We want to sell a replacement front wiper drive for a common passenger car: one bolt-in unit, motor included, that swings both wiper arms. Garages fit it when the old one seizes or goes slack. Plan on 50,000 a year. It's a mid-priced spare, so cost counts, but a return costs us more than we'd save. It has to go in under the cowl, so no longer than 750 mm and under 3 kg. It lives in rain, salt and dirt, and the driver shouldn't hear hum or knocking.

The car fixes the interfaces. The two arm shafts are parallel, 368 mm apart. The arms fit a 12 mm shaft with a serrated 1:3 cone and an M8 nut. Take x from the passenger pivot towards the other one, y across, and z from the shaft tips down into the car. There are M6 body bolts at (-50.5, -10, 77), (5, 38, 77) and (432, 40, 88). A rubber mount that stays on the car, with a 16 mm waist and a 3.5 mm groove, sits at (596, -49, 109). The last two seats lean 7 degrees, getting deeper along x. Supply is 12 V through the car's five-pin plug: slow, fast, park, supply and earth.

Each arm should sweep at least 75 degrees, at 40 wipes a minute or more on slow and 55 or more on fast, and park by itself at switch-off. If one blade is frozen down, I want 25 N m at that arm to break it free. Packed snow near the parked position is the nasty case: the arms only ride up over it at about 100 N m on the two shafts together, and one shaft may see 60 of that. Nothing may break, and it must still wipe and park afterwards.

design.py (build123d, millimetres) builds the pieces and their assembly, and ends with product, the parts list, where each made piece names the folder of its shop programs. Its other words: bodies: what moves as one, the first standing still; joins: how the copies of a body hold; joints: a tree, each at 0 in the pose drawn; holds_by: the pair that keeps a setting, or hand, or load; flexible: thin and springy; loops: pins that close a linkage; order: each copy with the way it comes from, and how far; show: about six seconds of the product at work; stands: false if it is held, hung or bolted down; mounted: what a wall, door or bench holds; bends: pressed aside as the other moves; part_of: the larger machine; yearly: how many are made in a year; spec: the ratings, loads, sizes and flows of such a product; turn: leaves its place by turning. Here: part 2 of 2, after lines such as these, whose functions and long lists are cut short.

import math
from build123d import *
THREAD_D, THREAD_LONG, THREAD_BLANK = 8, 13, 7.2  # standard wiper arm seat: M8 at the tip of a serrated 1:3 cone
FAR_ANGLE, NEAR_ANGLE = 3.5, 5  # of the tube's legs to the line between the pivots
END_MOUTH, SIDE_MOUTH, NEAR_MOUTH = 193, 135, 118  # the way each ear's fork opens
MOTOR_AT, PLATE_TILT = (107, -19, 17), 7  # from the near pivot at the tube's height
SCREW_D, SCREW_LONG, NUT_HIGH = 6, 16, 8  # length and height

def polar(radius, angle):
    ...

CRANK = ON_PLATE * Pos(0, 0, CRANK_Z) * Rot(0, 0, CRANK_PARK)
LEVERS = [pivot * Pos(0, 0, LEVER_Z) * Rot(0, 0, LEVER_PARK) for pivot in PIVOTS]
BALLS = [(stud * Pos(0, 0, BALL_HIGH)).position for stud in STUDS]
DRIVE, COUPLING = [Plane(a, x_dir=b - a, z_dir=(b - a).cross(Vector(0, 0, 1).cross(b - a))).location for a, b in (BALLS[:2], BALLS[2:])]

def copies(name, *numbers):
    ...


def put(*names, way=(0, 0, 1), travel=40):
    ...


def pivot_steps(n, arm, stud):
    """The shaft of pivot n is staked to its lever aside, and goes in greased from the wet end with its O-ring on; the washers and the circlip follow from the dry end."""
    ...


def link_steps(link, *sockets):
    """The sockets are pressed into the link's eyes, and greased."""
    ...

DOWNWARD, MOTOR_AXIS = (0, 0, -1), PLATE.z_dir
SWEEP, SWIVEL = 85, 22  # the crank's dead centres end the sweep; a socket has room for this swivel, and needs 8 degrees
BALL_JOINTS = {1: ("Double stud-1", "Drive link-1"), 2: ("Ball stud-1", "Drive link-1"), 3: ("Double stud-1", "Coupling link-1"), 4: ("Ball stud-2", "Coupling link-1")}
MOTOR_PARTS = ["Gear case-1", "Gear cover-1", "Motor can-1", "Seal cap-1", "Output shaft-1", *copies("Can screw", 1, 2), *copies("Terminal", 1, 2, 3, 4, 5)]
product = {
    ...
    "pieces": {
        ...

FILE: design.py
        "Crank nut": {"bought": "all-metal prevailing torque hexagon nut M8, class 8, zinc plated", "material": "steel, class 8", "finish": "zinc steel", "grams": 5.5,
                      "threads": [{"male": False, "d": THREAD_D, "pitch": 1.25, "from": [0, 0, 0], "to": [0, 0, NUT_HIGH]}]},
        "Bush": {"bought": "wrapped composite bush 12 x 14 x 15", "material": "mild steel strip with sintered bronze and PTFE lining", "finish": "tin-plated steel", "grams": 4.6},

        "O-ring": {"bought": "ORING 12x2", "material": "rubber NBR"},
        "Shim": {"bought": "shim ring 12 x 18 x 0.5, stainless, DIN 988", "material": "stainless steel 304", "finish": "bright steel", "grams": 0.55},
        "Wave washer": {"bought": "wave spring washer 12 x 18 x 0.4, stainless, free height 0.9, for 12 mm shaft, 100 N at 0.6", "material": "stainless spring steel 301", "finish": "bright steel",
                        "grams": 0.45, "flexible": True},
        "Circlip": {"bought": "shaft circlip DIN 471 12 x 1, groove 11.5 x 1.1", "material": "spring steel", "finish": "blackened spring steel", "grams": 0.5, "flexible": True},
    },
    "bodies": {
        "frame": ["Motor bracket-1"],
        "crank": ["Crank-1", "Output shaft-1", "Crank nut-1", "Ball stud-1", "Boot-2"],
        "far pivot": ["Pivot shaft-1", "Far lever-1", "Double stud-1", "Rain cover-1", "Circlip-1", *copies("Shim", 1, 3), *copies("Boot", 1, 3)],
        "near pivot": ["Pivot shaft-2", "Near lever-1", "Ball stud-2", "Rain cover-2", "Circlip-2", *copies("Shim", 4, 6), "Boot-4"],
        "drive link": ["Drive link-1", *copies("Socket", 1, 2)],
        "coupling link": ["Coupling link-1", *copies("Socket", 3, 4)],
    },
    "joins": [
        ["Tube-1", "Motor bracket-1", "crimp"], ["Tube-1", "Far housing-1", "crimp"],
        *[[bush, "Far housing-1", "press"] for bush in copies("Bush", 1, 2)], *[[bush, "Motor bracket-1", "press"] for bush in copies("Bush", 3, 4)],
        ["Narrow sleeve-1", "Grommet-1", "press"], ["Wide sleeve-1", "Grommet-2", "press"], ["Wide sleeve-2", "Grommet-3", "press"],
        *[[*pair, join] for pair in (("Far lever-1", "Pivot shaft-1"), ("Near lever-1", "Pivot shaft-2")) for join in ("press", "stake")],
        *[[f"Rain cover-{n}", f"Pivot shaft-{n}", join] for n in (1, 2) for join in ("press", "snap")],
        ["Circlip-1", "Pivot shaft-1", "snap"], ["Circlip-2", "Pivot shaft-2", "snap"],
        ["Double stud-1", "Far lever-1", "press"], ["Double stud-1", "Far lever-1", "stake"], ["Ball stud-1", "Crank-1", "stake"], ["Ball stud-2", "Near lever-1", "stake"],
        *[[f"Boot-{n}", stud, "press"] for n, (stud, link) in BALL_JOINTS.items()],
        *[[f"Socket-{n}", link, join] for n, (stud, link) in BALL_JOINTS.items() for join in ("press", "snap")],
    ],
    "joints": [
        {"name": "motor", "type": "hinge", "on": "frame", "moves": "crank", "at": CRANK.position, "axis": MOTOR_AXIS, "holds_by": ["Output shaft-1", "Gear case-1"]},
        {"name": "far wiper", "type": "hinge", "on": "frame", "moves": "far pivot", "at": LEVERS[0].position, "axis": [0, 0, 1], "range": [0, SWEEP]},
        {"name": "near wiper", "type": "hinge", "on": "frame", "moves": "near pivot", "at": LEVERS[1].position, "axis": [0, 0, 1], "range": [0, SWEEP]},
        {"name": "crank ball", "type": "ball", "on": "crank", "moves": "drive link", "at": BALLS[1], "axis": MOTOR_AXIS, "range": [-SWIVEL, SWIVEL]},
        {"name": "coupling ball", "type": "ball", "on": "far pivot", "moves": "coupling link", "at": BALLS[2], "axis": [0, 0, 1], "range": [-SWIVEL, SWIVEL]},
    ],
    "loops": [
        {"between": ["drive link", "far pivot"], "type": "ball", "at": BALLS[0], "axis": [0, 0, 1]},
        {"between": ["coupling link", "near pivot"], "type": "ball", "at": BALLS[3], "axis": [0, 0, 1]},
    ],
    "bends": [[f"Boot-{n}", other] for n, (stud, link) in BALL_JOINTS.items() for other in (link, f"Socket-{n}")],  # the foam gives as the links swivel
    "order": [
        {"put": ["Motor bracket-1"]}, put("Bush-3", way=DOWNWARD), put("Bush-4"),
        put("Tube-1", way=polar(1, 180 - NEAR_ANGLE), travel=50),
        {"group": "far end", "steps": [{"put": ["Far housing-1"]}, put("Bush-1", way=DOWNWARD), put("Bush-2")]},
        put("@far end", way=polar(-1, FAR_ANGLE), travel=50),  # both ends are crimped now, in a jig that sets the shaft axes
        put("Grommet-1", way=polar(1, FAR_ANGLE + END_MOUTH)), put("Grommet-2", way=polar(1, FAR_ANGLE + SIDE_MOUTH)),
        put("Grommet-3", way=polar(1, NEAR_MOUTH).rotate(Axis.Y, -PLATE_TILT)),
        put("Narrow sleeve-1", "Wide sleeve-1"), put("Wide sleeve-2", way=-MOTOR_AXIS),
        *pivot_steps(1, "Far lever-1", "Double stud-1"), *pivot_steps(2, "Near lever-1", "Ball stud-2"),
        put(*MOTOR_PARTS, way=-MOTOR_AXIS), put(*copies("Washer", 1, 2, 3), way=MOTOR_AXIS), put(*copies("Motor screw", 1, 2, 3), way=MOTOR_AXIS),
        {"group": "crank", "steps": [{"put": ["Crank-1"]}, put("Ball stud-1", way=MOTOR_AXIS)]},
        put("@crank", way=MOTOR_AXIS), put("Crank nut-1", way=MOTOR_AXIS),
        put("Boot-1", "Boot-4", travel=20), put("Boot-2", way=MOTOR_AXIS), put("Boot-3", way=DOWNWARD, travel=20),
        link_steps("Coupling link-1", 3, 4),  # it is rocked about its middle: up onto the far ball, and down onto the near one
        {**put("@Coupling link-1", way=(0, -1, 0)), "turn": {"at": (BALLS[2] + BALLS[3]) / 2, "axis": -Plane(COUPLING).y_dir, "angle": 4}},
        link_steps("Drive link-1", 1, 2), put("@Drive link-1", way=Plane(DRIVE).z_dir),
    ],
    "show": [{"move": {"motor": 1440}, "seconds": 5.5, "steady": True}],
    "stands": False,  # it is bolted under the cowl
    "mounted": ["Narrow sleeve-1", *copies("Wide sleeve", 1, 2)],
    "part_of": "car",
    "spec": {
        "size": [677, None, None], "grams": 2520, "volts": 12, "watts": 50,
        "mates": [["Pivot shaft-1", "M8"], ["Pivot shaft-2", "M8"]],
        # either wiper alone breaks free of ice with this torque, against the motor's stall torque; both together have 18 N m each
        "work": [{"drive": "motor", "by": "motor", "out": out, "travel": SWEEP, "newtons": 30000, "rated": 25000} for out in ("far wiper", "near wiper")],
        "loads": [{"joint": "motor", "newton_metres": 25}, {"joint": "far wiper", "newton_metres": 60}, {"joint": "near wiper", "newton_metres": 60}],  # a stall in snow near park
    },
}
